**Hand-over note: visit to a builder of automatic handling machines**

They need a pneumatic slide table: a compact air-driven unit that moves a gripper or tool straight out and back on its own guided table. They want 6,000 a year, made for them under contract.

**Work**
- Stroke 20 mm, payload 2 kg, speed up to 500 mm/s, two shifts a day.
- At 0.5 MPa, theoretical force of at least 100 N out and 75 N back.
- Static moments on the guide: 4.7 N m in pitch and yaw, 11 N m in roll.
- Side run no more than 0.05 mm over the stroke.
- Filtered air at 0.15 to 0.7 MPa, proof 1.05 MPa. Without a tool it must still move at 0.15 MPa when lying flat.
- Indoors, with dust and fine chips about.

**Room**
- Closed, at most 85 mm long, 55 mm wide and 35 mm high. At most 400 g.

**What it must fit**
- Underside: two M5 threads 32 mm apart on the centre line, which must also pass M4 bolts from above. Two 4 mm dowels, also 32 mm apart, 19 mm off centre.
- Table top: four M4 threads on 20 x 28 mm, and two 4 mm dowels 28 mm apart.
- Front: three M5 threads, two of them 28 mm apart and the third midway, 6 mm higher.
- Rear: four M4 threads on 20 x 8.5 mm.
- One side: two M5 air ports. The other side: their 4 mm round magnetic switches, without brackets.
- Pairs of M4 threads, 8.5 mm apart, on both table sides and the port side, for a stroke adjuster they may add later.

Their fitters change seals at the bench with hand tools. The machine supplies the valve, the flow controls and the guarding.

The maker is a precision machine shop. It assembles by hand, and its tooling must stay small and simple.

---

## What 2 kg on a 20 mm stroke asks

Lifting the payload and about 0.19 kg of moving parts takes 2.19 x 9.81 = 21 N, so the required 100 N out and 75 N back at 0.5 MPa are ample for moving. Three other things size the unit: the moments on the guide, the energy at the stops, and bolts that must pass through the middle of a cylinder body.

## Two bores, with the bolts between them

A single 16 mm bore gives 201 mm² x 0.5 MPa = 100.5 N, just enough. But on the centre line it lies exactly where the mounting bolts pass. Two 12 mm bores, 20 mm apart, leave an 8 mm web for those bolts. With 6 mm rods they give 226 mm² out and 170 mm² back: 113 N and 85 N at 0.5 MPa. Stacked one above the other they would add at least 13 mm to a 30 mm height and break the 35 mm limit, so they lie side by side.

The body is 66 mm long. From the rear, the closure ends at 8.4 mm, the piston with its bumper fills 10.5 to 27 mm, the stroke runs to 47 mm, and the rod cover and front closure take the rest.

## Balls carry the tool, not the rods

The rods could guide the table and save a bearing. Their covers hold them over 11.5 mm with 0.04 mm of play, so the extended end plate, 37 mm ahead, could wander 0.04 x 37 / 11.5 = 0.13 mm. The limit is 0.05 mm.

A separate guide on top does the work. Caged balls would need fewer parts, but a cage can creep under repeated hard stops and then skid. The balls therefore recirculate: two circuits of 32 balls of 2.5 mm. The loaded rows are 24.5 mm apart and touch their grooves at 45°. The table is itself the outer race, a channel over a 34 mm guide block.

About eleven balls a row carry full load between the eased groove ends.
- Pitch, 4.7 N m: 4,700 x 12.65 / 1,408 mm² = 42 N upright on the outermost of them, or 60 N along the contact.
- Roll, 11 N m: 11,000 / 24.5 / 11 = 41 N, or 58 N along the contact.

I estimate a contact pressure of about 1,950 MPa at those moments, and 2,660 MPa when the payload meets a stop. Hardened races take some 4,200 MPa before they dent. Table and block are therefore 440C stainless at 58 HRC, with ground grooves.

## Aiming the guide and freeing the rods

The block is 24.37 mm wide between milled shoulders 24.4 mm apart. That play allows 0.03 x 20 / 34 = 0.02 mm of side run in the stroke. Two M4 screws from below hold the block. In roll they share 11,000 / 11.9 = 920 N.

Rods fixed rigidly to the end plate would fight the guide over every error in parallelism. Each rod instead ends in a stainless spool, whose 7.4 mm neck lies in an 8 mm slot. It floats 0.3 mm each way, with 0.15 mm of end play.

## Stopping without hammering

Polyurethane takes the blow: one bumper in the end plate on the way in, a ring on each rod on the way out. They are rated 0.055 J. With 2 kg aboard that means 220 mm/s (½ x 2.19 x 0.22² = 0.053 J).

The end bumper then gives an estimated 0.7 mm of the 1.1 mm before metal meets, at about 400 N. It pushes 17.4 mm below the end plate's top contact edge, and the two M3 screws sit 4.1 mm below that edge. They share (400 x 17.4 − 119 x 20.4) / 4.1 = 1,100 N, or 110 MPa each.

## Air in, dirt out

Each M5 port continues as a 2.5 mm drilling through the near bore and the web into the far bore. Drilled through the port, it leaves no extra mouth to plug. At 500 mm/s the air runs at 226 x 0.5 / 4.9 = 23 m/s there. The rear port extends the table and the front one retracts it.

A ring magnet on the piston beside the switch grooves is read through 1.9 to 2.6 mm of aluminium. There is no wiring inside, and hoses and switch cables stay on the fixed body.

Nitrile scrapers wipe the channel at both ends of the guide. Only a 0.25 mm land touches, pressed 0.03 mm, because at 0.15 MPa the return force is just 170 x 0.15 = 25 N.

## How each family is made

- **Body:** 6,000 a year is about 400 m of profile, enough for an extrusion die. The die gives the switch grooves and the underside reliefs. Bores, seats and threads are machined, the bores honed, and the whole hard anodised. In steel, a body of about 80 g would weigh 230 g and take the unit past 400 g.
- **Table:** investment cast, because milling a channel from solid 440C wastes metal and time. Holes are cut while it is soft; lands, sides and grooves are ground after hardening.
- **Guide block:** milled from 440C bar, hardened and ground.
- **End plate:** milled 6061 aluminium, anodised.
- **Round parts:** turned. Rods and spools are 303 stainless; pistons, spacers and rod covers are aluminium; seal supports are nickel-plated brass. The rod covers are hard anodised because the rods run in them.
- **Small mouldings:** acetal for ball covers, return guides and head caps, polyurethane for bumpers. The covers and the pockets of the head caps have 1° of draft.
- **Scrapers:** stamped stainless plates with the rubber moulded on.

Bought parts are balls, seals, O-rings, the magnet, DIN 472 rings, spring pins and screws.

## Building it, and changing seals

1. Rod covers with their seals go into the front of the empty bores, followed by supports and retaining rings.
2. Rods with their pistons enter from the rear. There the bores are opened to 12.6 mm, so the piston seals pass the airway unsqueezed. Head caps and rings close them in.
3. The guide is built on the bench. Balls are fed into the open rows, a sleeve holds them, and the table pushes the sleeve off.
4. The guide is pinned and screwed to the body. The end plate follows with its bumper and spools, and the spool screws are tightened last, with a spanner on the rods' flats.

For new seals, the spool screws come out and the rods leave at the rear. The closed front ring will not pass over a rod, so even a rod seal needs its rod out.

## Check against the brief

- **Stroke 20 mm:** met.
- **2 kg at up to 500 mm/s:** missed in combination. The full payload is limited to about 220 mm/s, and 500 mm/s is for loads up to 0.25 kg. Before release, each end therefore needs a hydraulic shock absorber for ½ x 2.19 x 0.5² = 0.27 J plus the work of the air thrust. It needs a mount of its own, as the M4 pairs are kept for the stroke adjuster; its fit within 85 x 55 x 35 mm and its off-centre load on the guide have to be worked out. The model doesn't have the absorbers yet.
- **Force:** met, 113 N out and 85 N back.
- **Moments:** to be tested. The estimated contact pressure is under half the limit.
- **Side run 0.05 mm:** to be tested. The seat allows 0.02 mm; groove and dowel errors add to it.
- **Moving at 0.15 MPa:** to be tested. I expect 3 to 7 N of scraper drag, plus the seals, against 25 N.
- **Proof 1.05 MPa:** to be tested. A head cap then loads its ring with 133 mm² x 1.05 = 139 N.
- **Two-shift life and dust:** to be tested. The table's access holes and top threads open into the guide between the scrapers, so they need plugs against chips, which the model lacks.
- **Size:** met without the shock absorbers, 76 x 46 x 30 mm closed.
- **Mass:** met by estimate without the shock absorbers, about 335 g. That leaves 65 g for them and their mounts.
- **Mounting, tooling, ports and switches:** met in size. Threads and dowels have the spacings asked for, M4 bolts pass the 4.2 mm cores of the M5 threads, and the 4 mm switches fit 4.2 mm grooves. Whether they respond to the magnet has to be tested. Tooling screws may enter the top by only 5 mm, as the threads open into the guide channel. Every dowel slot is checked with a go and no-go gauge, since milling scatter fills its tolerance.
- **Later stroke adjuster:** threads are provided. The table's pads lie toward its rear, and when extended they end 5.5 mm behind the adjuster seat. Placed 12.5 mm further forward they would overlap it by 7 mm, and a striker would need its face set back.
- **Seal change with hand tools:** to be tested. The front retaining rings must be reached in the 22 mm gap behind the extended end plate, or the plate levered off its two pressed pins.
- **6,000 a year by hand, with small tooling:** not shown. The parts need a profile die, a casting die, five small moulds and the scrapers' stamping and rubber tools. Their size and the assembly time have to be worked out.

Two risks stay open. Nothing retains the balls once the table is off, so it must come off onto a sleeve. And only air pressure holds the table, so a vertical load drops when the air is dumped. For vertical use, the unit's instructions must therefore require a pilot-operated check valve, with a hand release, directly in the port whose air carries the load. The buyer has yet to be asked whether the machine will supply it. The air it traps can still finish an upward stroke, which the guarding must allow for, and how fast the load then sinks through seal leakage has to be tested.

design.py (build123d, millimetres) builds the pieces and their assembly, and ends with product, the parts list, where each made piece names the folder of its shop programs. Its other words: bodies: what moves as one, the first standing still; joins: how the copies of a body hold; joints: a tree, each at 0 in the pose drawn; flexible: thin and springy; stops: copies that meet at the end of a range; order: each copy with the way it comes from, and how far; show: about six seconds of the product at work; stands: false if it is held, hung or bolted down; mounted: what a wall, door or bench holds; part_of: the larger machine; carries: the load of its use; yearly: how many are made in a year; spec: the ratings, loads, sizes and flows of such a product; drives: what moves each axis; tools: tool points with their payload; tolerances: datums, sizes and fits that matter, by piece. Part 1 of 2:

FILE: design.py
"""Twin-bore air slide table: 12 mm bores, 20 mm stroke, a steel table on two recirculating ball rows.

x runs across (ports at +x), y along the stroke from the body's rear face, z up. The table stands retracted.
"""

from collections import namedtuple
from math import cos, isclose, pi, radians, sin, sqrt, tan

from build123d import *


Tap = namedtuple("Tap", "d depth drilled")  # thread size, its depth, and the full-size depth of the tap drill
PITCH = {2: 0.4, 3: 0.5, 4: 0.7, 5: 0.8}
DRILL_POINT = 140
EDGE, FINE_EDGE = 0.3, 0.1  # chamfers on mouths and outer edges
SEAL_LEAD = 30  # degrees, wherever a seal is pushed past an edge
LEAD_L = EDGE / tan(radians(SEAL_LEAD))

# Cylinders
STROKE = 20
BORE_D, ROD_D = 12, 6
BORE_X, BORE_Z = 10, 9
BORE_RA = 0.4  # honed for the piston seals
WORK_MPA, MOST_MPA, PROOF_MPA = 0.5, 0.7, 1.05

# Body: the extruded section
BODY_L, BODY_H = 66, 17.5
PORT_SIDE, GROOVE_SIDE = 24, -22
BODY_CORNER, BODY_BEVEL, DIE_R = 1, 3.8, 0.4
LEDGE_X, LEDGE_Z = 19, 17
CREST_X, VALLEY_X, VALLEY_Z, RIB_X = 17, 14.6, 16.4, 13
GUIDE_SEAT_W, GUIDE_SEAT_Z = 24.4, 16.5  # its two shoulders are milled to size, and aim the guide block
RELIEF_W, RELIEF_FLOOR_W, RELIEF_DEPTH, RELIEF_CROWN = 10.4, 8, 1.5, 0.5
SWITCH_D, SWITCH_MOUTH, SWITCH_X, SWITCH_Z = 4.2, 3, -19.8, (4.8, 10.8)  # for 4 mm round-groove cylinder switches

# Body: the machining
SEAT_D, REAR_SEAT_DEPTH, FRONT_SEAT_DEPTH = 13, 7.7, 12.7
RING_GROOVE_D, RING_GROOVE_W, RING_DEPTH = 13.6, 1.1, 2.4  # DIN 472 groove for a 13 mm bore; depth to its inner flank
PORT_Y, PORT_TAP = (11, 45), Tap(5, 4.8, 6.2)  # M5 x 0.8 air ports: extend, retract
AIRWAY_D, AIRWAY_DEPTH = 2.5, 28.6  # drilled through each port into both bores, so no mouth needs a plug
PASSAGE_D, PASSAGE_DEPTH = 12.6, 12.5  # the piston seals go in from the rear, and pass that airway unsqueezed
MOUNT_Y, MOUNT_TAP = (18, 50), Tap(5, 10, GUIDE_SEAT_Z + 1)
ADJUSTER_Z = (4.75, 13.25)
REAR_TAP_X, REAR_TAP = (0, 20), Tap(4, 6, 7.3)
ADJUSTER_Y, ADJUSTER_SEAT_W, ADJUSTER_SEAT_DEPTH, ADJUSTER_TAP = 59.5, 9, 0.5, Tap(4, 5, 6.3)
DOWEL_D, DOWEL_DEPTH, DOWEL_SLOT_L, BODY_DOWEL_X = 4, 4, 5, 19  # 4 H9 for ISO 2338 pins
DOWEL_BAND = 0.03  # H9 at this size
DOWEL_PILOT_D, DOWEL_PILOT_DEPTH, DOWEL_FLOOR_R = 3.8, 4.6, 0.5
BLOCK_SCREW_Y, BLOCK_SCREW_L = (35, 57.5), 18
BLOCK_SCREW_HOLE, BLOCK_SCREW_BORE, BLOCK_SCREW_SINK = 4.5, 7.5, 4.4
PIN_D, PIN_L, PIN_HOLE_DEPTH = 2, 6, 3.3
PIN_Y = 43  # one pin places the guide block along its seat

# Table
HEIGHT = 30
TABLE_W, TABLE_REAR, TABLE_FRONT, TABLE_Z = 38, 1, 68, 18
LAND_IN, LAND_OUT, LAND_H = 5.7, 14.2, 0.3
DECK_Z = HEIGHT - LAND_H
SHOULDER_W, SHOULDER_ANGLE, SKIRT_CHAMFER = 1.2, 30, 1.5
SHOULDER_H = SHOULDER_W / tan(radians(SHOULDER_ANGLE))
CHANNEL_W, CHANNEL_TOP, CHANNEL_R = 24.8, 24.5, 1
TOP_TAP_X, TOP_TAP_Y, TOP_TAP = 10, (32, 60), Tap(4, 7, 7)  # through; tooling screws may go 5 deep
ACCESS_D = 9
PAD_Y, PAD_L, PAD_DEPTH, PAD_R = 20, 19, 1, 0.5  # extended, the pads end 5.5 behind the adjuster's seat
PAD_TAP_PITCH, PAD_TAP_Z, PAD_TAP = 8.5, 24.7, Tap(4, 4, 5.1)
PLATE_SCREW_X, PLATE_SCREW_Z, PLATE_SCREW_L, PLATE_SCREW_TAP = 15, 25.3, 10, Tap(3, 6.5, 8)

# End plate
PLATE_W, PLATE_T, PLATE_Z, PLATE_FOOT = 37.5, 8, 3.5, 0.6
PLATE_FRONT = TABLE_FRONT + PLATE_T
PLATE_SCREW_HOLE, PLATE_SCREW_BORE, PLATE_SCREW_SINK = 3.4, 6, 3.3
PLATE_PIN_X, PLATE_PIN_Z = 10, 27.1  # two pins in blind holes place the plate on the table
TOOL_HOLES, TOOL_TAP = ((-14, 18.5), (0, 24.5), (14, 18.5)), Tap(5, PLATE_T + 2, PLATE_T + 2)
FORK_W, FORK_T, FORK_SEAT_W = 8, 4, 12
BUMPER_Z, BUMPER_HOLE = 12, 5
THROAT_D, THROAT_L = 4, 3  # the end bumper snaps through it
HEAD_RELIEF = 0.8  # room for the cover screws' heads when the end bumper gives its 0.7

# Ball guide
# The most loaded ball: 60 N and 1950 MPa at the rated 4.7 N m of pitch, less at 11 N m of roll; 107 N and 2360 MPa with 149 N on the
# extended end plate; 153 N and 2660 MPa when the payload meets a stop with the rated energy.
RACE_HRC = 58  # table and block, hardened through
BALL_D, RACE_X, RACE_Z = 2.5, 12.25, 21  # balls are picked in 2 micron steps to take up the grinding tolerance
CONTACT_ANGLE, ROOT_W, ROOT_REACH = 45, 0.6, 1.45  # the root relief clears the wheel and holds grease
ARCH_R = 0.52 * BALL_D  # flanks of the gothic arches
ARCH_OFFSET = (ARCH_R - BALL_D / 2) * cos(radians(CONTACT_ANGLE))  # a flank's centre lies so far past the ball's, both ways
RACE_ENTRY = ((3, 0), (2.6, 0.6), (2.4, 3))  # diameter and depth: a mouth gathers the balls, a 1:24 crown loads them gently
TURN_R, BALL_WAY_D = 2.2, 2.8
TURN_X, RETURN_X = RACE_X - TURN_R, RACE_X - 2 * TURN_R
ROW_BALLS, BALL_PITCH, TURN_PITCH = 13, 2.53, 71  # with three in each turn, so many degrees apart, 32 balls a circuit
BLOCK_PLAY = 0.03  # between the seat's shoulders: 0.02 of side run in the stroke, 0.04 at the extended forks
BLOCK_W, BLOCK_L, BLOCK_TOP, BLOCK_Y = GUIDE_SEAT_W - BLOCK_PLAY, 34, 24, 44.4
BLOCK_REAR, BLOCK_FRONT = BLOCK_Y - BLOCK_L / 2, BLOCK_Y + BLOCK_L / 2
BLOCK_H = BLOCK_TOP - GUIDE_SEAT_Z
BLOCK_ACCESS_D, BLOCK_TAP = 8, Tap(4, BLOCK_H + 2, BLOCK_H + 2)
COVER_W, COVER_T, COVER_Z, COVER_R, DRAFT = 24, 4.4, 16.7, 0.8, 1
COVER_SCREW_X, COVER_SCREW_Z, COVER_SCREW_L, COVER_SCREW_HOLE, COVER_TAP = 5, 19.6, 8, 2.2, Tap(2, 3.8, 4.8)
BOSS_D, BOSS_ROOT_R = 3.8, 0.4  # bosses pass through the lip, so that the screws clamp no rubber
LIP_HOLE, LIP_MOUTH = 3.7, 0.5  # snug on the bosses, which centre the scraper in the channel
PEG_X, PEG_Z = TURN_X, 18  # a peg under each turn keeps it in line with its ball row
PEG_D, PEG_L, PEG_HOLE_D, PEG_HOLE_DEPTH = 1.25, 1, 1.3, 1.3
COVER_POCKET_W, COVER_POCKET_H, COVER_POCKET_DEPTH, COVER_POCKET_R = 5, 4.3, 2.5, 0.5
NOSE_D, NOSE_START = 2.1, 1.85  # lifts the balls out of the table's groove
RETURN_GUIDE_R, RETURN_GUIDE_L, RETURN_GUIDE_PLAY = 1.2, 4.2, 0.1
GATE_SINK = 0.4  # a step in one end of the return guide keeps the gate's stub off the cover
LIP_T, SCRAPER_T = 0.8, 0.3  # the rubber's back and its plate
LIP_LAND, LIP_BEVEL, LIP_PRESS = 0.25, 45, 0.03  # a bevelled edge in light contact: each scraper presses with about 5 N in all

# Rod and piston
ROD_PLAY, SEAT_PLAY, CAP_PLAY = 0.04, 0.1, 0.16  # off the diameters of rod, rod cover and head cap
PISTON_Y, PISTON_D, PISTON_HEAD_L = 13, 11.8, 5.5
PISTON_GROOVE_D, PISTON_GROOVE_W, PISTON_GROOVE_AT = 8, 2.3, 1.6
MAGNET_D, MAGNET_HOLE, MAGNET_T, SPIGOT_D, SPIGOT_L = 11.5, 7, 3, 6.9, 3.1
PISTON_L = PISTON_HEAD_L + SPIGOT_L
HEX_AF, HEX_D, HEX_L = 7, 8, 2.5  # on the piston's crown, for a 7 mm socket
SPACER_L, SPACER_HOLE, SPACER_NOSE_D, SPACER_NOSE_L = 3.4, 4.1, 9.5, 1.4
TAIL_D, TAIL_L, TAIL_THREAD_L = 4, PISTON_L + SPACER_L, 10.2
ROD_L, ROD_TAP = 54.5, Tap(3, 9, 10.5)
FLATS_AF, FLATS_L = 5, 4.5
ROD_BUMPER_T, ROD_BUMPER_HOLE = 2, 5.6  # stretched 6% onto the rod, and captive there
END_BUMPER_D, END_BUMPER_STEM_L = 7, 5.2
BARB_D, BARB_TIP_D, BARB_LAND, BARB_PLAY = 4.8, 3.4, 0.6, 0.15
BUSHING_D, BUSHING_L, BUSHING_FLANGE_T, BUSHING_PILOT = 11.2, 9.2, 1.5, 1
BUSHING_FLOAT, BUSHING_END_PLAY = 0.3, 0.15
BUSHING_HOLE, BUSHING_SINK_D, BUSHING_SCREW_L = 3.2, 6.72, 16  # countersink for ISO 10642 M3
BUSHING_Y = TABLE_FRONT - BUSHING_FLANGE_T

# Closures of the bores
STEP_L = (SEAT_D - BORE_D) / 2 / tan(radians(SEAL_LEAD))  # the cone from seat to bore: lead-in and stop
ORING_BORE, ORING_CORD, ORING_GROOVE_W = 10.5, 1.5, 2
GROOVE_LEAD_D = ORING_BORE + 2 * ORING_CORD  # a cone on the ring groove's unloaded flank leads the O-ring out of it
CAP_FLOOR, CAP_POCKET_D, CAP_POCKET_R, CAP_GROOVE_AT = 2, 7.4, 0.8, 1.8
CLOSURE_PLAY = 0.2  # off the cone, so that the retaining ring always finds its groove; air holds cap and cover on the ring
CAP_L = REAR_SEAT_DEPTH + STEP_L - RING_DEPTH - CLOSURE_PLAY
SUPPORT_T, SUPPORT_HOLE = 2, 6.3
SUPPORT_Y = BODY_L - RING_DEPTH - SUPPORT_T
ROD_COVER_Y = PISTON_Y + TAIL_L + ROD_BUMPER_T + STROKE
ROD_COVER_L = SUPPORT_Y - ROD_COVER_Y
ROD_COVER_GROOVE_AT = 8
ROD_SEAL_D, ROD_SEAL_L, ROD_SEAL_POCKET = 9, 2.5, 2.8
RING_T = 1

UP, DOWN, FRONT, REAR, RIGHT, LEFT = (0, 0, 1), (0, 0, -1), (0, 1, 0), (0, -1, 0), (1, 0, 0), (-1, 0, 0)
SIDES = (-1, 1)


def across(y):
    """The cross-section plane at y: x across, the sketch's y up, its normal to the rear."""
    return Plane.XZ.offset(-y)


def half_section(points):
    """Half the section of a round piece, from (diameter, z) corners."""
    with BuildSketch(Plane.XZ) as section:
        with BuildLine():
            Polyline([(d / 2, z) for d, z in points], close=True)
        make_face()
    return section.sketch


def point_length(d, angle=DRILL_POINT):
    return d / 2 * tan(radians(90 - angle / 2))


def stepped_hole(*steps, mouth=EDGE, point=DRILL_POINT):
    """A hole below z = 0 of (diameter, depth) steps, with a chamfered mouth and a drill's point."""
    first = steps[0][0]
    corners, top = [(0, 0), *([(first + 2 * mouth, 0)] if mouth else [])], mouth
    for d, depth in steps:
        if depth > top:
            corners += [(d, -top), (d, -depth)]
            top = depth
    with BuildPart() as hole:
        revolve(half_section([*corners, (0, -top - point_length(corners[-1][0], point))]), Axis.Z)
    return hole.part


def tapped_hole(tap, point=DRILL_POINT):
    return stepped_hole((tap.d, tap.depth), (tap.d - PITCH[tap.d], tap.drilled), mouth=tap.d / 20, point=point)


def hole_mouth(d):
    """The chamfer where a through hole comes out."""
    return stepped_hole((d, 2 * EDGE), point=180)


def funnel(*corners):
    """A round hollow below z = 0 through (diameter, depth) corners."""
    with BuildPart() as hollow:
        revolve(half_section([(0, 0), *[(d, -depth) for d, depth in corners], (0, -corners[-1][1])]), Axis.Z)
    return hollow.part


def lead_length(wide, narrow):
    """The length of a seal's lead-in between two diameters."""
    return (wide - narrow) / 2 / tan(radians(SEAL_LEAD))


def cut_holes(hole, facing, places):
    """Sinks the hole into the piece being built, at places on a face that looks toward facing."""
    with Locations(*[Plane(place, z_dir=facing).location for place in places]):
        add(hole, mode=Mode.SUBTRACT)


def floor_edges(piece, z):
    """The edges round the level faces at that height."""
    return piece.faces().filter_by(Axis.Z).filter_by(lambda face: isclose(face.center().Z, z)).edges()


def body_section(stock=0):
    """The extruded profile; stock lies on the mounting face, the guide's seat and its shoulders."""
    def relief(x):
        return [(x - RELIEF_W / 2, 0), (x - RELIEF_FLOOR_W / 2, RELIEF_DEPTH), (x, RELIEF_CROWN), (x + RELIEF_FLOOR_W / 2, RELIEF_DEPTH), (x + RELIEF_W / 2, 0)]

    crest_end, shoulder = -GROOVE_SIDE - BODY_BEVEL, GUIDE_SEAT_W / 2 - stock
    ridge = [(shoulder, GUIDE_SEAT_Z + stock), (shoulder, BODY_H), (RIB_X, BODY_H), (VALLEY_X, VALLEY_Z), (CREST_X, BODY_H), (crest_end, BODY_H)]
    with BuildSketch() as section:
        with BuildLine():
            Polyline(
                (GROOVE_SIDE, BODY_CORNER), (GROOVE_SIDE + BODY_CORNER + stock, -stock), (PORT_SIDE - BODY_CORNER - stock, -stock), (PORT_SIDE, BODY_CORNER),
                (PORT_SIDE, LEDGE_Z - BODY_CORNER), (PORT_SIDE - BODY_CORNER, LEDGE_Z), (LEDGE_X, LEDGE_Z),
                *ridge[::-1], *[(-x, z) for x, z in ridge], (GROOVE_SIDE, BODY_H - BODY_BEVEL), close=True)
        make_face()
        for side in SIDES:  # reliefs under the bores, crowned to keep the wall even
            a, b, crown, c, d = relief(side * BORE_X)
            with BuildLine():
                ThreePointArc(b, crown, c)
                Polyline(c, d, (d[0], -1), (a[0], -1), a, b)
            make_face(mode=Mode.SUBTRACT)
        with Locations(*[(SWITCH_X, z) for z in SWITCH_Z]):
            Circle(SWITCH_D / 2, mode=Mode.SUBTRACT)
            Rectangle(SWITCH_D, SWITCH_MOUTH, align=(Align.MAX, Align.CENTER), mode=Mode.SUBTRACT)
        fillet([v for v in section.vertices() if v.Y > RELIEF_CROWN and abs(abs(v.X) - shoulder) > 0.1], DIE_R)
    return section.sketch


def make_body():
    with BuildPart() as body:
        extrude(across(BODY_L) * body_section(), BODY_L, dir=REAR)
        # Bores, with a seat and a ring groove at each end
        for y, facing, seat_depth in ((0, REAR, REAR_SEAT_DEPTH), (BODY_L, FRONT, FRONT_SEAT_DEPTH)):
            cut_holes(bore_end(seat_depth), facing, [(side * BORE_X, y, BORE_Z) for side in SIDES])
        cut_holes(funnel((PASSAGE_D, 0), (PASSAGE_D, PASSAGE_DEPTH), (BORE_D, PASSAGE_DEPTH + lead_length(PASSAGE_D, BORE_D))), REAR, [(side * BORE_X, 0, BORE_Z) for side in SIDES])
        # Port side
        for hole in (tapped_hole(PORT_TAP), stepped_hole((AIRWAY_D, AIRWAY_DEPTH))):
            cut_holes(hole, RIGHT, [(PORT_SIDE, y, BORE_Z) for y in PORT_Y])
        with Locations((PORT_SIDE, ADJUSTER_Y, BODY_H / 2)):
            Box(2 * ADJUSTER_SEAT_DEPTH, ADJUSTER_SEAT_W, BODY_H, mode=Mode.SUBTRACT)
        cut_holes(tapped_hole(ADJUSTER_TAP), RIGHT, [(PORT_SIDE - ADJUSTER_SEAT_DEPTH, ADJUSTER_Y, z) for z in ADJUSTER_Z])
        # Rear face
        cut_holes(tapped_hole(REAR_TAP), REAR, [(x, 0, z) for x in REAR_TAP_X for z in ADJUSTER_Z])
        # Underside
        cut_holes(tapped_hole(MOUNT_TAP), DOWN, [(0, y, 0) for y in MOUNT_Y])
        cut_holes(stepped_hole((BLOCK_SCREW_BORE, BLOCK_SCREW_SINK), (BLOCK_SCREW_HOLE, BODY_H)), DOWN, [(0, y, 0) for y in BLOCK_SCREW_Y])
        cut_holes(stepped_hole((DOWEL_D, DOWEL_DEPTH), (DOWEL_PILOT_D, DOWEL_PILOT_DEPTH)), DOWN, [(BODY_DOWEL_X, MOUNT_Y[1], 0)])
        with Locations(Location((BODY_DOWEL_X, MOUNT_Y[0], 0), (180, 0, 0))):
            add(dowel_slot(), mode=Mode.SUBTRACT)
        # Guide seat
        cut_holes(stepped_hole((PIN_D, PIN_HOLE_DEPTH)), UP, [(0, PIN_Y, GUIDE_SEAT_Z)])
        cut_holes(hole_mouth(MOUNT_TAP.d - PITCH[MOUNT_TAP.d]), UP, [(0, y, GUIDE_SEAT_Z) for y in MOUNT_Y])
    return body.part


def bore_end(seat_depth):
    """Half a bore's length below z = 0: lead-in, ring groove, second lead-in, seat and cone."""
    outer_flank = RING_DEPTH - RING_GROOVE_W
    return funnel((SEAT_D + 2 * EDGE, 0), (SEAT_D, LEAD_L), (SEAT_D, outer_flank), (RING_GROOVE_D, outer_flank), (RING_GROOVE_D, RING_DEPTH),
                  (GROOVE_LEAD_D, RING_DEPTH), (SEAT_D, RING_DEPTH + lead_length(GROOVE_LEAD_D, SEAT_D)),
                  (SEAT_D, seat_depth), (BORE_D, seat_depth + STEP_L), (BORE_D, BODY_L / 2))


def dowel_slot():
    """The locating slot below z = 0, along y, with its chamfer."""
    with BuildPart() as slot:
        with BuildSketch():
            SlotOverall(DOWEL_SLOT_L, DOWEL_D, rotation=90)
        extrude(amount=-DOWEL_DEPTH)
        with BuildSketch():
            SlotOverall(DOWEL_SLOT_L + 2 * EDGE, DOWEL_D + 2 * EDGE, rotation=90)
        extrude(amount=-EDGE, taper=45)
    return slot.part


def raceways():
    """The room of both loaded ball rows: two gothic arches that touch the balls at the contact angle, and a relief at each root."""
    apex = sqrt(ARCH_R**2 - ARCH_OFFSET**2) - ARCH_OFFSET
    with BuildSketch(across(TABLE_FRONT)) as rows:
        for x in (-RACE_X, RACE_X):
            corners = [(x - apex, RACE_Z), (x, RACE_Z + apex), (x + apex, RACE_Z), (x, RACE_Z - apex)]
            with BuildLine():
                for start, end in zip(corners, corners[1:] + corners[:1]):
                    RadiusArc(start, end, ARCH_R)
            make_face()
            with Locations((x, RACE_Z)):
                Rectangle(2 * ROOT_REACH, ROOT_W)
    return rows.sketch


def table_outline():
    """The right half of the table's outside, from the skirt's chamfer up to the deck's edge."""
    side = TABLE_W / 2
    return [(side - SKIRT_CHAMFER, TABLE_Z), (side, TABLE_Z + SKIRT_CHAMFER), (side, DECK_Z - SHOULDER_H), (side - SHOULDER_W, DECK_Z)]


def plate_outline():
    """The right half of the end plate's outside, from the bottom up."""
    side = PLATE_W / 2
    return [(side - PLATE_FOOT, PLATE_Z), (side, PLATE_Z + PLATE_FOOT), (side, DECK_Z - SHOULDER_H), (side - SHOULDER_W, DECK_Z)]


def mirrored(half):
    return [*half, *[(-x, z) for x, z in half[::-1]]]


def make_table():
    with BuildPart() as table:
        with BuildSketch(across(TABLE_FRONT)):
            Polygon(*mirrored(table_outline()), align=None)
        extrude(amount=TABLE_FRONT - TABLE_REAR)
        chamfer(table.faces().filter_by(Axis.Y).edges(), EDGE)
        # Ground lands
        with BuildSketch(Plane.XY.offset(DECK_Z)):
            with Locations(*[(side * (LAND_IN + LAND_OUT) / 2, (TABLE_REAR + TABLE_FRONT) / 2) for side in SIDES]):
                Rectangle(LAND_OUT - LAND_IN + 2 * LAND_H, TABLE_FRONT - TABLE_REAR - 2 * EDGE)
        extrude(amount=LAND_H, taper=45)
        # Channel and raceways
        with BuildSketch(across(TABLE_FRONT)):
            with Locations((0, TABLE_Z)):
                RectangleRounded(CHANNEL_W, 2 * (CHANNEL_TOP - TABLE_Z), CHANNEL_R)
        extrude(amount=TABLE_FRONT, mode=Mode.SUBTRACT)
        extrude(raceways(), TABLE_FRONT, dir=REAR, mode=Mode.SUBTRACT)
        # Lead-ins for scrapers and balls
        for y, facing, inward in ((TABLE_REAR, REAR, -1), (TABLE_FRONT, FRONT, 1)):
            with BuildSketch(across(y)):
                with Locations((0, TABLE_Z)):
                    RectangleRounded(CHANNEL_W + 2 * EDGE, 2 * (CHANNEL_TOP - TABLE_Z + EDGE), CHANNEL_R + EDGE)
            extrude(amount=inward * 2 * LEAD_L, taper=SEAL_LEAD, mode=Mode.SUBTRACT)
            cut_holes(funnel((BALL_D + 2 * EDGE, 0), (BALL_D - 2 * EDGE, 2 * LEAD_L)), facing, [(side * RACE_X, y, RACE_Z) for side in SIDES])
        # Top: tooling threads, bolt access, dowel hole and slot
        cut_holes(tapped_hole(TOP_TAP), UP, [(side * TOP_TAP_X, y, HEIGHT) for side in SIDES for y in TOP_TAP_Y])
        cut_holes(stepped_hole((ACCESS_D, DECK_Z - TABLE_Z)), UP, [(0, y, DECK_Z) for y in MOUNT_Y])
        cut_holes(stepped_hole((DOWEL_D, DOWEL_DEPTH), point=180), UP, [(0, TOP_TAP_Y[1], DECK_Z)])
        with Locations((0, TOP_TAP_Y[0], DECK_Z)):
            add(dowel_slot(), mode=Mode.SUBTRACT)
        fillet(floor_edges(table, DECK_Z - DOWEL_DEPTH), DOWEL_FLOOR_R)
        # Striker pads
        for side in SIDES:
            with BuildSketch():
                with Locations((side * TABLE_W / 2, PAD_Y)):
                    RectangleRounded(2 * PAD_DEPTH, PAD_L, PAD_R)
            extrude(amount=HEIGHT, mode=Mode.SUBTRACT)
            cut_holes(tapped_hole(PAD_TAP, point=180), (side, 0, 0), [(side * (TABLE_W / 2 - PAD_DEPTH), PAD_Y + end * PAD_TAP_PITCH / 2, PAD_TAP_Z) for end in SIDES])
        cut_holes(tapped_hole(PLATE_SCREW_TAP), FRONT, [(side * PLATE_SCREW_X, TABLE_FRONT, PLATE_SCREW_Z) for side in SIDES])
        cut_holes(stepped_hole((PIN_D, PIN_HOLE_DEPTH)), FRONT, [(side * PLATE_PIN_X, TABLE_FRONT, PLATE_PIN_Z) for side in SIDES])
    return table.part


def make_end_plate():
    """The face that meets the table lies at y = 0."""
    with BuildPart() as plate:
        with BuildSketch(across(PLATE_T)):
            Polygon(*mirrored(plate_outline()), align=None)
        extrude(amount=PLATE_T)
        # Forks for the floating bushings, open downward
        for width, depth in ((FORK_SEAT_W, PLATE_T - FORK_T), (FORK_W, PLATE_T)):
            with BuildSketch(across(PLATE_T)):
                with Locations(*[(side * BORE_X, 0) for side in SIDES]):
                    SlotCenterToCenter(2 * BORE_Z, width, rotation=90)
            extrude(amount=depth, mode=Mode.SUBTRACT)
        faces = plate.faces().sort_by(Axis.Y)
        chamfer(faces[0].edges() + faces[-1].edges(), EDGE)
        cut_holes(stepped_hole((PLATE_SCREW_BORE, PLATE_SCREW_SINK), (PLATE_SCREW_HOLE, PLATE_T), mouth=0), FRONT, [(side * PLATE_SCREW_X, PLATE_T, PLATE_SCREW_Z) for side in SIDES])
        cut_holes(tapped_hole(TOOL_TAP), FRONT, [(x, PLATE_T, z) for x, z in TOOL_HOLES])
        cut_holes(stepped_hole((BUMPER_HOLE, PLATE_T - THROAT_L), (THROAT_D, PLATE_T)), FRONT, [(0, PLATE_T, BUMPER_Z)])
        cut_holes(hole_mouth(THROAT_D), REAR, [(0, 0, BUMPER_Z)])
        cut_holes(stepped_hole((PIN_D, PIN_HOLE_DEPTH)), REAR, [(side * PLATE_PIN_X, 0, PLATE_PIN_Z) for side in SIDES])
        cut_holes(stepped_hole((PLATE_SCREW_BORE, HEAD_RELIEF), mouth=0, point=180), REAR, [(side * COVER_SCREW_X, 0, COVER_SCREW_Z) for side in SIDES])
    return plate.part


def make_guide_block():
    with BuildPart() as block:
        with BuildSketch(across(BLOCK_FRONT)) as section:
            with Locations((0, GUIDE_SEAT_Z + BLOCK_H / 2)):
                Rectangle(BLOCK_W, BLOCK_H)
            chamfer(section.vertices(), EDGE)
        extrude(amount=BLOCK_L)
        extrude(raceways(), TABLE_FRONT, dir=REAR, mode=Mode.SUBTRACT)
        cut_holes(stepped_hole((BALL_WAY_D, BLOCK_L), mouth=0), FRONT, [(side * RETURN_X, BLOCK_FRONT, RACE_Z) for side in SIDES])
        cut_holes(stepped_hole((BLOCK_ACCESS_D, BLOCK_H)), UP, [(0, MOUNT_Y[1], BLOCK_TOP)])
        cut_holes(tapped_hole(BLOCK_TAP), DOWN, [(0, y, GUIDE_SEAT_Z) for y in BLOCK_SCREW_Y])
        cut_holes(stepped_hole((PIN_D, PIN_HOLE_DEPTH)), DOWN, [(0, PIN_Y, GUIDE_SEAT_Z)])
        for y, facing in ((BLOCK_REAR, REAR), (BLOCK_FRONT, FRONT)):
            cut_holes(stepped_hole((BALL_WAY_D, BALL_D), mouth=FINE_EDGE), facing, [(side * RETURN_X, y, RACE_Z) for side in SIDES])
            cut_holes(funnel(*RACE_ENTRY), facing, [(side * RACE_X, y, RACE_Z) for side in SIDES])
            cut_holes(tapped_hole(COVER_TAP), facing, [(side * COVER_SCREW_X, y, COVER_SCREW_Z) for side in SIDES])
            cut_holes(stepped_hole((PEG_HOLE_D, PEG_HOLE_DEPTH), mouth=FINE_EDGE), facing, [(side * PEG_X, y, PEG_Z) for side in SIDES])
    return block.part


# Cover, lip and scraper plate share a frame: the origin midway between the ball rows, y up, z away from the block.
COVER_SCREWS = [(side * COVER_SCREW_X, COVER_SCREW_Z - RACE_Z) for side in SIDES]
COVER_H, COVER_MID = BLOCK_TOP - COVER_Z, (BLOCK_TOP + COVER_Z) / 2 - RACE_Z


def ball_turns():
    """The room that the cover leaves for both U-turns and their return guides."""
    with BuildPart() as turns:
        with Locations(*[Location((side * TURN_X, 0, 0), (90, 0, -90)) for side in SIDES]):
            Cylinder(TURN_R + BALL_WAY_D / 2, BALL_WAY_D)
        fillet(turns.edges().filter_by(GeomType.CIRCLE), BALL_D / 2)
        with Locations(*[Location((side * TURN_X, 0, 0), (90, 0, -90)) for side in SIDES]):
            Cylinder(RETURN_GUIDE_R + RETURN_GUIDE_PLAY, RETURN_GUIDE_L + 2 * RETURN_GUIDE_PLAY)
    return turns.part


def make_guide_cover():
    with BuildPart() as cover:
        with BuildSketch():
            with Locations((0, COVER_MID)):
                RectangleRounded(COVER_W, COVER_H, COVER_R)
        extrude(amount=COVER_T, taper=DRAFT)
        with BuildSketch(Plane.XY.offset(NOSE_START)):
            with GridLocations(2 * RACE_X, 0, 2, 1):
                Circle(NOSE_D / 2)
        extrude(amount=COVER_T - NOSE_START, taper=DRAFT)
        add(ball_turns(), mode=Mode.SUBTRACT)
        with BuildSketch(Plane.XY.offset(COVER_T)):
            with Locations((0, COVER_MID)):
                RectangleRounded(COVER_POCKET_W, COVER_POCKET_H, COVER_R)
        extrude(amount=-COVER_POCKET_DEPTH, taper=DRAFT, mode=Mode.SUBTRACT)
        fillet(floor_edges(cover, COVER_T - COVER_POCKET_DEPTH), COVER_POCKET_R)
        with BuildSketch(Plane.XY.offset(COVER_T)):
            with Locations(*COVER_SCREWS):
                Circle(BOSS_D / 2)
        extrude(amount=LIP_T, taper=DRAFT)
        fillet(floor_edges(cover, COVER_T).filter_by(lambda edge: edge.is_closed), BOSS_ROOT_R)
        with Locations(*COVER_SCREWS):
            Hole(COVER_SCREW_HOLE / 2)
        with Locations(*[(side * PEG_X, PEG_Z - RACE_Z, -PEG_L / 2) for side in SIDES]):
            Cylinder(PEG_D / 2, PEG_L)
        chamfer(cover.edges().group_by(Axis.Z)[0], EDGE)
    return cover.part


def make_return_guide():
    """Half a grooved roller, its flat back on the block: the inside of a U-turn."""
    with BuildPart() as guide:
        with BuildSketch():
            Rectangle(RETURN_GUIDE_R, RETURN_GUIDE_L, align=(Align.MAX, Align.CENTER))
            with Locations((-TURN_R, 0)):
                Circle(BALL_WAY_D / 2, mode=Mode.SUBTRACT)
        revolve(axis=Axis.Y, revolution_arc=180)
        with Locations((0, RETURN_GUIDE_L / 2 - GATE_SINK, 0)):
            Box(TURN_R, GATE_SINK, TURN_R, align=Align.MIN, mode=Mode.SUBTRACT)
    return guide.part


def make_scraper_lip():
    """A rubber back with a bevelled edge, whose narrow land wipes the table's channel and raceways; drawn free."""
    wiping = Plane.XY.offset(LIP_T - LIP_LAND)
    with BuildPart() as lip:
        with BuildSketch():
            with Locations((0, COVER_MID)):
                RectangleRounded(COVER_W, COVER_H, COVER_R)
        extrude(amount=LIP_T)
        with BuildSketch(wiping, mode=Mode.PRIVATE) as channel:
            with Locations((0, (CHANNEL_TOP + TABLE_Z) / 2 - RACE_Z)):
                RectangleRounded(CHANNEL_W + 2 * LIP_PRESS, CHANNEL_TOP - TABLE_Z + 2 * LIP_PRESS, CHANNEL_R + LIP_PRESS)
        with BuildSketch(wiping, mode=Mode.PRIVATE) as ears:
            with GridLocations(2 * RACE_X, 0, 2, 1):
                Circle(BALL_D / 2 + LIP_PRESS)
        for outline in (channel.sketch, ears.sketch):
            extrude(outline, LIP_LAND)
            extrude(outline, LIP_LAND - LIP_T, taper=LIP_BEVEL)
        cut_holes(stepped_hole((LIP_HOLE, LIP_T), mouth=LIP_MOUTH), DOWN, [(x, y, 0) for x, y in COVER_SCREWS])
    return lip.part


def make_scraper_plate():
    with BuildPart() as plate:
        with BuildSketch():
            with Locations((0, COVER_MID)):
                RectangleRounded(COVER_W, COVER_H, COVER_R)
            with Locations(*COVER_SCREWS):
                Circle(COVER_SCREW_HOLE / 2, mode=Mode.SUBTRACT)
        extrude(amount=SCRAPER_T)
    return plate.part


# The round pieces of the cylinders stand on z = 0; their z points to the front of the slide.
def rod_outline():
    d, root = ROD_D - ROD_PLAY, PITCH[TAIL_D] * 0.7
    return [(TAIL_D - 2 * root, 0), (TAIL_D, root), (TAIL_D, TAIL_L), (d - 2 * FINE_EDGE, TAIL_L), (d, TAIL_L + FINE_EDGE),
            (d, ROD_L - LEAD_L), (d - 2 * EDGE, ROD_L)]


def make_rod():
    with BuildPart() as rod:
        revolve(half_section([(0, 0), *rod_outline(), (0, ROD_L)]), Axis.Z)
        cut_holes(tapped_hole(ROD_TAP), UP, [(0, 0, ROD_L)])
        # Spanner flats, which run out in a ramp for the rod seal's lip
        root = ROD_L - FLATS_L
        with BuildSketch(Plane.XZ):
            Polygon((FLATS_AF / 2, ROD_L), (FLATS_AF / 2, root), (ROD_D / 2, root - lead_length(ROD_D, FLATS_AF)), (ROD_D / 2, ROD_L), align=None)
            mirror(about=Plane.YZ)
        extrude(amount=ROD_D, both=True, mode=Mode.SUBTRACT)
    return rod.part


def land(d, z0, z1, edge=EDGE):
    """A diameter from z0 to z1, chamfered at both ends."""
    return [(d - 2 * edge, z0), (d, z0 + edge), (d, z1 - edge), (d - 2 * edge, z1)]


def ring_groove(root_d, at, width):
    return half_section([(root_d, at), (SEAT_D, at), (SEAT_D, at + width), (root_d, at + width)])


def piston_outline():
    return [*land(HEX_D, -HEX_L, 0, 2 * EDGE)[:2], (HEX_D, 0), *land(PISTON_D, 0, PISTON_HEAD_L), (SPIGOT_D, PISTON_HEAD_L), *land(SPIGOT_D, 0, PISTON_L)[2:]]


def make_piston():
    """Screwed onto the rod's tail with thread sealant, which locks it and keeps the two chambers apart."""
    with BuildPart() as piston:
        revolve(half_section([(TAIL_D, -HEX_L), *piston_outline(), (TAIL_D, PISTON_L)]), Axis.Z)
        revolve(ring_groove(PISTON_GROOVE_D, PISTON_GROOVE_AT, PISTON_GROOVE_W), Axis.Z, mode=Mode.SUBTRACT)
        cut_holes(hole_mouth(TAIL_D), UP, [(0, 0, PISTON_L)])
        with BuildSketch():
            Circle(PISTON_D / 2)
            RegularPolygon(HEX_AF / 2, 6, major_radius=False, mode=Mode.SUBTRACT)
        extrude(amount=-HEX_L, mode=Mode.SUBTRACT)
    return piston.part


def spacer_outline():
    rim = SPACER_L - SPACER_NOSE_L
    return [*land(PISTON_D, 0, rim), (SPACER_NOSE_D, rim), *land(SPACER_NOSE_D, 0, SPACER_L)[2:]]


def make_piston_spacer():
    """Keeps the magnet on, and backs the bumper; its nose leaves the front airway open at full stroke."""
    with BuildPart() as spacer:
        revolve(half_section([(SPACER_HOLE, 0), *spacer_outline(), (SPACER_HOLE, SPACER_L)]), Axis.Z)
        cut_holes(stepped_hole((SPACER_HOLE, SPACER_L), mouth=FINE_EDGE), UP, [(0, 0, SPACER_L)])  # a fine edge leaves the rod's shoulder its seat
    return spacer.part


def on_step(d):
    """How far along the cone between seat and bore it has narrowed to d."""
    return lead_length(SEAT_D, d)


def rod_cover_outline():
    d, step = SEAT_D - SEAT_PLAY, BODY_L - FRONT_SEAT_DEPTH - ROD_COVER_Y + CLOSURE_PLAY
    return [*land(PISTON_D, 0, step)[:2], (PISTON_D, step - on_step(PISTON_D)), (d, step - on_step(d)), *land(d, 0, ROD_COVER_L)[2:]]


def make_rod_cover():
    """Bears the rod, houses its seal, and ends the outward stroke."""
    with BuildPart() as cover:
        revolve(half_section([(ROD_D, 0), *rod_cover_outline(), (ROD_D, ROD_COVER_L)]), Axis.Z)
        revolve(ring_groove(ORING_BORE, ROD_COVER_GROOVE_AT, ORING_GROOVE_W), Axis.Z, mode=Mode.SUBTRACT)
        cut_holes(stepped_hole((ROD_SEAL_D, ROD_SEAL_POCKET), point=180), UP, [(0, 0, ROD_COVER_L)])
        cut_holes(hole_mouth(ROD_D), DOWN, [(0, 0, 0)])
    return cover.part


def make_seal_support():
    with BuildPart() as support:
        revolve(half_section([(SUPPORT_HOLE, 0), *land(SEAT_D - SEAT_PLAY, 0, SUPPORT_T), (SUPPORT_HOLE, SUPPORT_T)]), Axis.Z)
        cut_holes(hole_mouth(SUPPORT_HOLE), UP, [(0, 0, SUPPORT_T)])
    return support.part


def make_head_cap():
    """Shuts the rear of a bore, between the cone and the retaining ring."""
    d = SEAT_D - CAP_PLAY
    with BuildPart() as cap:
        revolve(half_section([(0, 0), (d, 0), (d, CAP_L - STEP_L + on_step(d)), (BORE_D, CAP_L), (0, CAP_L)]), Axis.Z)
        revolve(ring_groove(ORING_BORE, CAP_GROOVE_AT, ORING_GROOVE_W), Axis.Z, mode=Mode.SUBTRACT)
        with BuildSketch(Plane.XY.offset(CAP_L)):
            Circle(CAP_POCKET_D / 2)
        extrude(amount=CAP_FLOOR - CAP_L, taper=DRAFT, mode=Mode.SUBTRACT)
        fillet(floor_edges(cap, CAP_FLOOR), CAP_POCKET_R)
    return cap.part


def make_floating_bushing():
    """A spool on the rod's end: it floats sideways in the end plate's fork, and pushes and pulls with its flanges."""
    with BuildPart() as bushing:
        revolve(half_section([(0, 0), *land(BUSHING_D, 0, BUSHING_L), (0, BUSHING_L)]), Axis.Z)
        revolve(ring_groove(FORK_W - 2 * BUSHING_FLOAT, BUSHING_FLANGE_T, FORK_T + BUSHING_END_PLAY), Axis.Z, mode=Mode.SUBTRACT)
        with Locations((0, 0, BUSHING_L)):
            CounterSinkHole(BUSHING_HOLE / 2, BUSHING_SINK_D / 2, counter_sink_angle=90)
        cut_holes(stepped_hole((ROD_D, BUSHING_PILOT), mouth=FINE_EDGE, point=180), DOWN, [(0, 0, 0)])
    return bushing.part


def make_rod_bumper():
    with BuildPart() as bumper:
        with BuildSketch():
            Circle(SPACER_NOSE_D / 2)
            Circle(ROD_BUMPER_HOLE / 2, mode=Mode.SUBTRACT)
        extrude(amount=ROD_BUMPER_T)
        fillet(bumper.edges().group_by(Axis.Z)[-1], EDGE)
    return bumper.part


def make_end_bumper():
    """The head lies below z = 0, between end plate and body; the barb snaps through the plate's throat."""
    face, barb = BODY_L - TABLE_FRONT, THROAT_L + BARB_PLAY
    with BuildPart() as bumper:
        revolve(half_section([(0, face), (END_BUMPER_D, face), (END_BUMPER_D, 0), (THROAT_D, 0), (THROAT_D, barb), (BARB_D, barb),
                              (BARB_D, barb + BARB_LAND), (BARB_TIP_D, END_BUMPER_STEM_L), (0, END_BUMPER_STEM_L)]), Axis.Z)
        fillet(floor_edges(bumper, face), 2 * EDGE)
    return bumper.part


# Bought parts, to their catalogue sizes; seals are drawn unsqueezed, retaining rings and spring pins as fitted.
def make_ball():
    with BuildPart() as ball:
        Sphere(BALL_D / 2)
    return ball.part


def make_magnet():
    with BuildPart() as magnet:
        with BuildSketch():
            Circle(MAGNET_D / 2)
            Circle(MAGNET_HOLE / 2, mode=Mode.SUBTRACT)
        extrude(amount=MAGNET_T)
    return magnet.part


def make_o_ring():
    with BuildPart() as ring:
        Torus((ORING_BORE + ORING_CORD) / 2, ORING_CORD / 2)
    return ring.part


def make_piston_seal(width=1.8, free_d=12.6, corner=0.8):
    with BuildPart() as seal:
        with BuildSketch(Plane.XZ):
            with Locations(((free_d + PISTON_GROOVE_D) / 4, 0)):
                RectangleRounded((free_d - PISTON_GROOVE_D) / 2, width, corner)
        revolve(axis=Axis.Z)
    return seal.part


def make_rod_seal(flare=0.5, lip=1.1, hollow=1.3):
    """A U-cup; the lips at z = 0 face the air."""
    inner, outer, middle = ROD_D - flare, ROD_SEAL_D + flare, (ROD_D + ROD_SEAL_D) / 2
    with BuildPart() as seal:
        revolve(half_section([(inner, 0), (inner + lip, 0), (middle, hollow), (outer - lip, 0), (outer, 0),
                              (ROD_SEAL_D, ROD_SEAL_L), (ROD_D, ROD_SEAL_L)]), Axis.Z)
    return seal.part


def make_retaining_ring(back=1.8, waist=1.0, lug=3.6, eye_d=1.5, gap=44):
    """The gap is toward +y. The lugs are DIN 472's deepest; seated, they clear the rod by 0.2."""
    lug_d = lug - (RING_GROOVE_D - SEAT_D) / 2
    lug_r = SEAT_D / 2 - lug_d / 2
    lugs = [(side * lug_r * sin(radians(gap)), lug_r * cos(radians(gap))) for side in SIDES]
    with BuildPart() as ring:
        with BuildSketch():
            Circle(RING_GROOVE_D / 2)
            with Locations((0, (back - waist) / 2)):
                Circle((RING_GROOVE_D - back - waist) / 2, mode=Mode.SUBTRACT)
            Polygon((0, 0), *[(3 * x, 3 * y) for x, y in lugs[::-1]], align=None, mode=Mode.SUBTRACT)
            with Locations(*lugs):
                Circle(lug_d / 2)
                Circle(eye_d / 2, mode=Mode.SUBTRACT)
        extrude(amount=RING_T)
    return ring.part


def make_spring_pin(wall=0.4, slit=0.3):
    with BuildPart() as pin:
        revolve(half_section([(PIN_D - 2 * wall, 0), *land(PIN_D, 0, PIN_L, wall / 2), (PIN_D - 2 * wall, PIN_L)]), Axis.Z)
        Box(slit, PIN_D, PIN_L, align=(Align.CENTER, Align.MIN, Align.MIN), mode=Mode.SUBTRACT)
    return pin.part


def shank(d, length):
    return [(0, -length), (0.8 * d, -length), (d, 0.1 * d - length)]


def cap_screw(d, length, head_d, key):
    with BuildPart() as screw:
        revolve(half_section([*shank(d, length), (d, 0), (head_d, 0), *land(head_d, 0, d, d / 10)[2:], (0, d)]), Axis.Z)
        with BuildSketch(Plane.XY.offset(d)):
            RegularPolygon(key / 2, 6, major_radius=False)
        extrude(amount=-0.55 * d, mode=Mode.SUBTRACT)
    return screw.part


def make_block_screw():
    return cap_screw(BLOCK_TAP.d, BLOCK_SCREW_L, head_d=7, key=3)


def make_plate_screw():
    return cap_screw(PLATE_SCREW_TAP.d, PLATE_SCREW_L, head_d=5.5, key=2.5)


def make_bushing_screw(key=2, socket=1.3):
    d = ROD_TAP.d
    with BuildPart() as screw:
        revolve(half_section([*shank(d, BUSHING_SCREW_L), (d, (d - BUSHING_SINK_D) / 2), (BUSHING_SINK_D, 0), (0, 0)]), Axis.Z)
        with BuildSketch():
            RegularPolygon(key / 2, 6, major_radius=False)
        extrude(amount=-socket, mode=Mode.SUBTRACT)
    return screw.part


def make_cover_screw(head_d=3.5, head_h=0.6, cross=1.9, blade=0.45):
    d = COVER_TAP.d
    with BuildPart() as screw:
        revolve(half_section([*shank(d, COVER_SCREW_L), (d, 0), (head_d, 0), (head_d, head_h), (0, head_h)]), Axis.Z)
        fillet(screw.edges().sort_by(Axis.Z)[-1], head_h / 2)
        for plane in (Plane.XZ, Plane.YZ):
            with BuildSketch(plane):
                Polygon((-cross / 2, head_h), (0, -head_h), (cross / 2, head_h), align=None)
            extrude(amount=blade / 2, both=True, mode=Mode.SUBTRACT)
    return screw.part


def forward(x, y, z):
    """A piece's z points to the front, its y up."""
    return Plane((x, y, z), x_dir=LEFT, z_dir=FRONT).location


def rearward(x, y, z):
    return Plane((x, y, z), x_dir=RIGHT, z_dir=REAR).location


def in_bores(y):
    """The first of the two is the bore beside the switch grooves."""
    return [forward(side * BORE_X, y, BORE_Z) for side in SIDES]


def round_turn(end):
    """A ball's way (x, y) through the turn at that end of the right circuit, in half pitches, then into the raceway and out of its open side."""
    angles = [radians(90 - k * TURN_PITCH / 2) for k in range(-2, 3)]
    gate = BLOCK_Y + end * (ROW_BALLS // 2) * BALL_PITCH
    return [*[(TURN_X + TURN_R * cos(a), BLOCK_Y + end * (BLOCK_L / 2 + TURN_R * sin(a))) for a in angles], (RACE_X, gate), (TABLE_W / 2, gate)]

BLOCK_ENDS = [forward(0, BLOCK_FRONT, RACE_Z), rearward(0, BLOCK_REAR, RACE_Z)]
ROW_Y = [BLOCK_Y + (k - ROW_BALLS // 2) * BALL_PITCH for k in range(ROW_BALLS)]
# Each ball's way, from its place back to where it is fed in: return hole, both turns, loaded row
CIRCUIT = [*[[(RETURN_X, y), *round_turn(1)] for y in ROW_Y], *[round_turn(end)[k:] for end in SIDES for k in (0, 2, 4)], *[[(RACE_X, y), (TABLE_W / 2, y)] for y in ROW_Y]]
BALL_WAYS = [[Vector(side * x, y, RACE_Z) for x, y in way] for side in SIDES for way in CIRCUIT]
PIN_PLACES = [Pos(0, PIN_Y, GUIDE_SEAT_Z - PIN_L / 2), *[forward(side * PLATE_PIN_X, TABLE_FRONT - PIN_L / 2, PLATE_PIN_Z) for side in SIDES]]

if __name__ == "__main__":
    ball, o_ring, retaining_ring, spring_pin = make_ball(), make_o_ring(), make_retaining_ring(), make_spring_pin()
    guide_cover, return_guide, scraper_lip, scraper_plate = make_guide_cover(), make_return_guide(), make_scraper_lip(), make_scraper_plate()
    head_cap, rod_cover, rod_seal, seal_support = make_head_cap(), make_rod_cover(), make_rod_seal(), make_seal_support()
    rod, piston, piston_seal, piston_spacer = make_rod(), make_piston(), make_piston_seal(), make_piston_spacer()
    rod_bumper, floating_bushing = make_rod_bumper(), make_floating_bushing()
    block_screw, cover_screw, plate_screw, bushing_screw = make_block_screw(), make_cover_screw(), make_plate_screw(), make_bushing_screw()
    assembly = Compound(children=[
        Location() * make_body(),  # Body-1
        *[place * head_cap for place in in_bores(RING_DEPTH)],  # Head cap
        *[place * rod_cover for place in in_bores(ROD_COVER_Y)],  # Rod cover
        *[place * o_ring for place in in_bores(RING_DEPTH + CAP_GROOVE_AT + ORING_GROOVE_W / 2)],  # O-ring
        *[place * o_ring for place in in_bores(ROD_COVER_Y + ROD_COVER_GROOVE_AT + ORING_GROOVE_W / 2)],  # O-ring
        *[place * rod_seal for place in in_bores(SUPPORT_Y - ROD_SEAL_L)],  # Rod seal
        *[place * seal_support for place in in_bores(SUPPORT_Y)],  # Seal support
        *[place * retaining_ring for y in (RING_DEPTH - RING_T, BODY_L - RING_DEPTH) for place in in_bores(y)],  # Retaining ring
        Location() * make_guide_block(),  # Guide block-1
        *[place * spring_pin for place in PIN_PLACES],  # Spring pin
        *[Location((0, y, BLOCK_SCREW_SINK), (180, 0, 0)) * block_screw for y in BLOCK_SCREW_Y],  # Block screw
        *[Pos(way[0]) * ball for way in BALL_WAYS],  # Ball
        *[end * Pos(side * TURN_X, 0, 0) * return_guide for end in BLOCK_ENDS for side in SIDES],  # Return guide
        *[end * guide_cover for end in BLOCK_ENDS],  # Guide cover
        *[end * Pos(0, 0, COVER_T) * scraper_lip for end in BLOCK_ENDS],  # Scraper lip
        *[end * Pos(0, 0, COVER_T + LIP_T) * scraper_plate for end in BLOCK_ENDS],  # Scraper plate
        *[end * Pos(x, y, COVER_T + LIP_T + SCRAPER_T) * cover_screw for end in BLOCK_ENDS for x, y in COVER_SCREWS],  # Cover screw
        Location() * make_table(),  # Table-1
        Pos(0, TABLE_FRONT, 0) * make_end_plate(),  # End plate-1
        forward(0, TABLE_FRONT, BUMPER_Z) * make_end_bumper(),  # End bumper-1
        *[forward(side * PLATE_SCREW_X, PLATE_FRONT - PLATE_SCREW_SINK, PLATE_SCREW_Z) * plate_screw for side in SIDES],  # Plate screw
        *[place * rod for place in in_bores(PISTON_Y)],  # Rod
        *[place * piston for place in in_bores(PISTON_Y)],  # Piston
        *[place * piston_seal for place in in_bores(PISTON_Y + PISTON_GROOVE_AT + PISTON_GROOVE_W / 2)],  # Piston seal
        in_bores(PISTON_Y + PISTON_HEAD_L)[0] * make_magnet(),  # Magnet-1
        *[place * piston_spacer for place in in_bores(PISTON_Y + PISTON_L)],  # Piston spacer
        *[place * rod_bumper for place in in_bores(PISTON_Y + TAIL_L)],  # Rod bumper
        *[place * floating_bushing for place in in_bores(BUSHING_Y)],  # Floating bushing
        *[place * bushing_screw for place in in_bores(BUSHING_Y + BUSHING_L)],  # Bushing screw
    ])


def put(copies, way=None, travel=20):
    """One step of the order of assembly."""
    return {"put": [copies] if isinstance(copies, str) else copies, **({"from": way, "travel": travel} if way else {})}


def both(piece, first=1):
    return [f"{piece}-{first}", f"{piece}-{first + 1}"]


def cylinder_steps(n):
    """Bore n, with greased seals. The front ring is closed and seated while the bore is empty; the rod goes in, and comes out, at the rear."""
    return [
        {"group": f"rod cover {n}", "steps": [put(f"Rod cover-{n}"), put(f"O-ring-{n + 2}", REAR), put(f"Rod seal-{n}", FRONT)]},
        put(f"@rod cover {n}", FRONT, 30), put(f"Seal support-{n}", FRONT), put(f"Retaining ring-{n + 2}", FRONT),
        {"group": f"piston {n}", "steps": [put(f"Piston-{n}"), put(f"Piston seal-{n}", REAR)]},
        {"group": f"rod {n}", "steps": [put(f"Rod-{n}"), put(f"Rod bumper-{n}", REAR), put(f"Piston spacer-{n}", REAR),
                                        *([put("Magnet-1", REAR)] if n == 1 else []), put(f"@piston {n}", REAR)]},
        put(f"@rod {n}", REAR, PLATE_FRONT),
        {"group": f"head cap {n}", "steps": [put(f"Head cap-{n}"), put(f"O-ring-{n}", FRONT)]},
        put(f"@head cap {n}", REAR), put(f"Retaining ring-{n}", REAR),
    ]


def guide_end_steps(n, block, inward, outward):
    """Cover n lies open side up for its return guides; the block is lowered onto its pegs, and the scraper screwed on."""
    return [put(f"Guide cover-{n}"), put(both("Return guide", 2 * n - 1), inward), put(block, inward),
            put(f"@scraper {n}", outward), put(both("Cover screw", 2 * n - 1), outward)]


def ball_steps():
    """The greased balls are fed into the open raceway of the closed block, each pushing the last one on."""
    return [{"put": [f"Ball-{n}"], "path": [tuple(b - a) for a, b in zip(way, way[1:])]} for n, way in enumerate(BALL_WAYS, 1)]


PUSH_AREA = 2 * pi / 4 * BORE_D**2  # 226 mm2 out; 170 mm2 in, less the rods
PAYLOAD_KG, PITCH_MOMENT, STOP_FORCE = 2, 4700, 400  # kg, N mm, N
MOVING_PAIRS = ("Plate screw", "Rod", "Piston", "Piston seal", "Piston spacer", "Rod bumper", "Floating bushing", "Bushing screw")

product = {
    "name": "Pneumatic slide table, 12 mm twin bore, 20 mm stroke",
    "yearly": 6000,
    "pieces": {
        "Body": {"folder": "body", "material": "aluminium 6063-T6", "finish": "anodised aluminium"},
        "Table": {"folder": "table", "material": "stainless steel 440C", "finish": "#aaa39b matt stainless steel"},
        "Guide block": {"folder": "guide_block", "material": "stainless steel 440C", "finish": "stainless steel"},
        "End plate": {"folder": "end_plate", "material": "aluminium 6061-T6", "finish": "anodised aluminium"},
        "Guide cover": {"folder": "guide_cover", "material": "acetal (POM)", "finish": "black plastic"},
        "Return guide": {"folder": "return_guide", "material": "acetal (POM)", "finish": "black plastic"},
        "Scraper plate": {"folder": "scraper_plate", "material": "stainless steel 304", "finish": "blackened steel"},
        "Scraper lip": {"folder": "scraper_lip", "material": "rubber NBR", "finish": "black rubber"},
        "Rod": {"folder": "rod", "material": "stainless steel 303", "finish": "polished stainless steel",
                "threads": [{"male": True, "d": TAIL_D, "pitch": PITCH[TAIL_D], "from": [0, 0, 0], "to": [0, 0, TAIL_THREAD_L]}]},
        "Piston": {"folder": "piston", "material": "aluminium 6061-T6", "finish": "aluminium",
                   "threads": [{"male": False, "d": TAIL_D, "pitch": PITCH[TAIL_D], "from": [0, 0, -HEX_L], "to": [0, 0, PISTON_L]}]},
        "Piston spacer": {"folder": "piston_spacer", "material": "aluminium 6061-T6", "finish": "aluminium"},
        "Rod cover": {"folder": "rod_cover", "material": "aluminium 6061-T6", "finish": "anodised aluminium"},
        "Seal support": {"folder": "seal_support", "material": "brass C360", "finish": "nickel"},
        "Head cap": {"folder": "head_cap", "material": "acetal (POM)", "finish": "#cfcdc4 plastic"},
        "Floating bushing": {"folder": "floating_bushing", "material": "stainless steel 303", "finish": "stainless steel"},
        "Rod bumper": {"folder": "rod_bumper", "material": "TPU", "finish": "#c9c4a4 rubber"},  # 90 Shore A
        "End bumper": {"folder": "end_bumper", "material": "TPU", "finish": "#c9c4a4 rubber"},  # 90 Shore A
        "Ball": {"bought": f"BALL {BALL_D}"},
        "O-ring": {"bought": f"ORING {ORING_BORE}x{ORING_CORD}", "material": "rubber NBR"},
        "Piston seal": {"bought": "double-acting pneumatic piston seal 12 x 8 x 1.8, NBR", "material": "rubber NBR", "finish": "black rubber", "grams": 0.14},
        "Rod seal": {"bought": "pneumatic U-cup rod seal 6 x 9 x 2.5, NBR", "material": "rubber NBR", "finish": "black rubber", "grams": 0.11},
        "Magnet": {"bought": "ring magnet 11.5 x 7 x 3, bonded NdFeB, axially poled", "material": "magnet", "finish": "dark grey plastic", "grams": 1.1},
        "Retaining ring": {"bought": "internal retaining ring (circlip) DIN 472 13 x 1", "material": "spring steel", "finish": "blackened steel", "grams": 0.4, "flexible": True},
        "Spring pin": {"bought": f"slotted spring pin ISO 8752 {PIN_D} x {PIN_L}", "material": "stainless spring steel 301", "finish": "stainless steel", "grams": 0.09},
        "Block screw": {"bought": f"ISO4762 M4x{BLOCK_SCREW_L}", "finish": "nickel"},
        "Plate screw": {"bought": f"ISO4762 M3x{PLATE_SCREW_L}", "finish": "nickel"},
        "Bushing screw": {"bought": f"ISO10642 M3x{BUSHING_SCREW_L}", "finish": "nickel"},
        "Cover screw": {"bought": f"low pan head precision screw JCIS 10-70 M2x{COVER_SCREW_L}, cross recess", "material": "stainless steel 304", "finish": "stainless steel", "grams": 0.22,
                        "threads": [{"male": True, "d": COVER_TAP.d, "pitch": PITCH[COVER_TAP.d], "from": [0, 0, 0], "to": [0, 0, -COVER_SCREW_L]}]},
    },
    # The balls circulate and the rods float in the end plate; the rods are listed with the table and the balls not at all
    "bodies": {"body": ["Body-1"], "table": ["Table-1", "End plate-1", "End bumper-1", "Magnet-1", *both("Spring pin", 2), *[copy for piece in MOVING_PAIRS for copy in both(piece)]]},
    # Every screw and both pistons are set with anaerobic thread locker; only their threads are listed
    "joins": [
        ["End bumper-1", "End plate-1", "snap"],
        *[[f"Rod bumper-{n}", f"Rod-{n}", "press"] for n in (1, 2)],
        *[[f"Scraper lip-{n}", f"Scraper plate-{n}", "overmould"] for n in (1, 2)],
        *[["Spring pin-1", holder, "press"] for holder in ("Body-1", "Guide block-1")],
        *[[pin, holder, "press"] for pin in both("Spring pin", 2) for holder in ("Table-1", "End plate-1")],
    ],
    "joints": [{"name": "slide", "type": "slide", "on": "body", "moves": "table", "at": [0, BLOCK_Y, RACE_Z], "axis": FRONT, "range": [0, STROKE]}],
    # The bumpers are rated 0.055 J at each end: the flow controls are set to 220 mm/s for the full 2 kg, and 500 mm/s is for loads to 0.25 kg.
    # That energy and the thrust at 0.7 MPa press the end bumper in by 0.7 of the 1.1 that is free, with about 400 N.
    "stops": [{"joint": "slide", "at": 0, "between": ["End bumper-1", "Body-1"]}, {"joint": "slide", "at": STROKE, "between": ["Rod bumper-1", "Rod cover-1"]}],
    # Supply: air at 0.15 to 0.7 MPa from the machine's 5/2 valve, to the rear port to extend and the front port to retract.
    # There is no electric rail: position switches are accessories for the two grooves, and read the magnet through the wall.
    # Both pistons drive, and the forces are their outward ones; inward they give 85 N rated and 119 N at most
    "drives": [{"joint": "slide", "by": ["Body-1", "Piston-1"], "rated": round(PUSH_AREA * WORK_MPA), "peak": round(PUSH_AREA * MOST_MPA), "speed": 500, "brake": False}],
    "tools": [{"on": "Table-1", "at": [0, sum(TOP_TAP_Y) / 2, HEIGHT], "payload_kg": PAYLOAD_KG}],
    "order": [
        put("Body-1"), *cylinder_steps(1), *cylinder_steps(2),
        *[{"group": f"scraper {n}", "steps": [put(f"Scraper plate-{n}"), put(f"Scraper lip-{n}", inward)]} for n, inward in ((1, REAR), (2, FRONT))],
        {"group": "block", "steps": guide_end_steps(1, "Guide block-1", REAR, FRONT)},
        # A loading sleeve of the channel's section keeps the filled rows in, and the cover screws get their last turn in it; the table butts on it and pushes it off
        {"group": "guide", "steps": [*guide_end_steps(2, "@block", FRONT, REAR), *ball_steps(), put("Table-1", REAR, 50)]},
        put("Spring pin-1", UP), put("@guide", UP), put(both("Block screw"), DOWN, 30),
        {"group": "end plate", "steps": [put("End plate-1"), put("End bumper-1", REAR), put(both("Spring pin", 2), REAR), put(both("Floating bushing"), DOWN)]},
        put("@end plate", FRONT), put(both("Plate screw"), FRONT),  # pressed home with the table backed at its rear end
        put(both("Bushing screw"), FRONT),  # tightened with the table drawn out, a 5 mm spanner on the rod's flats
    ],
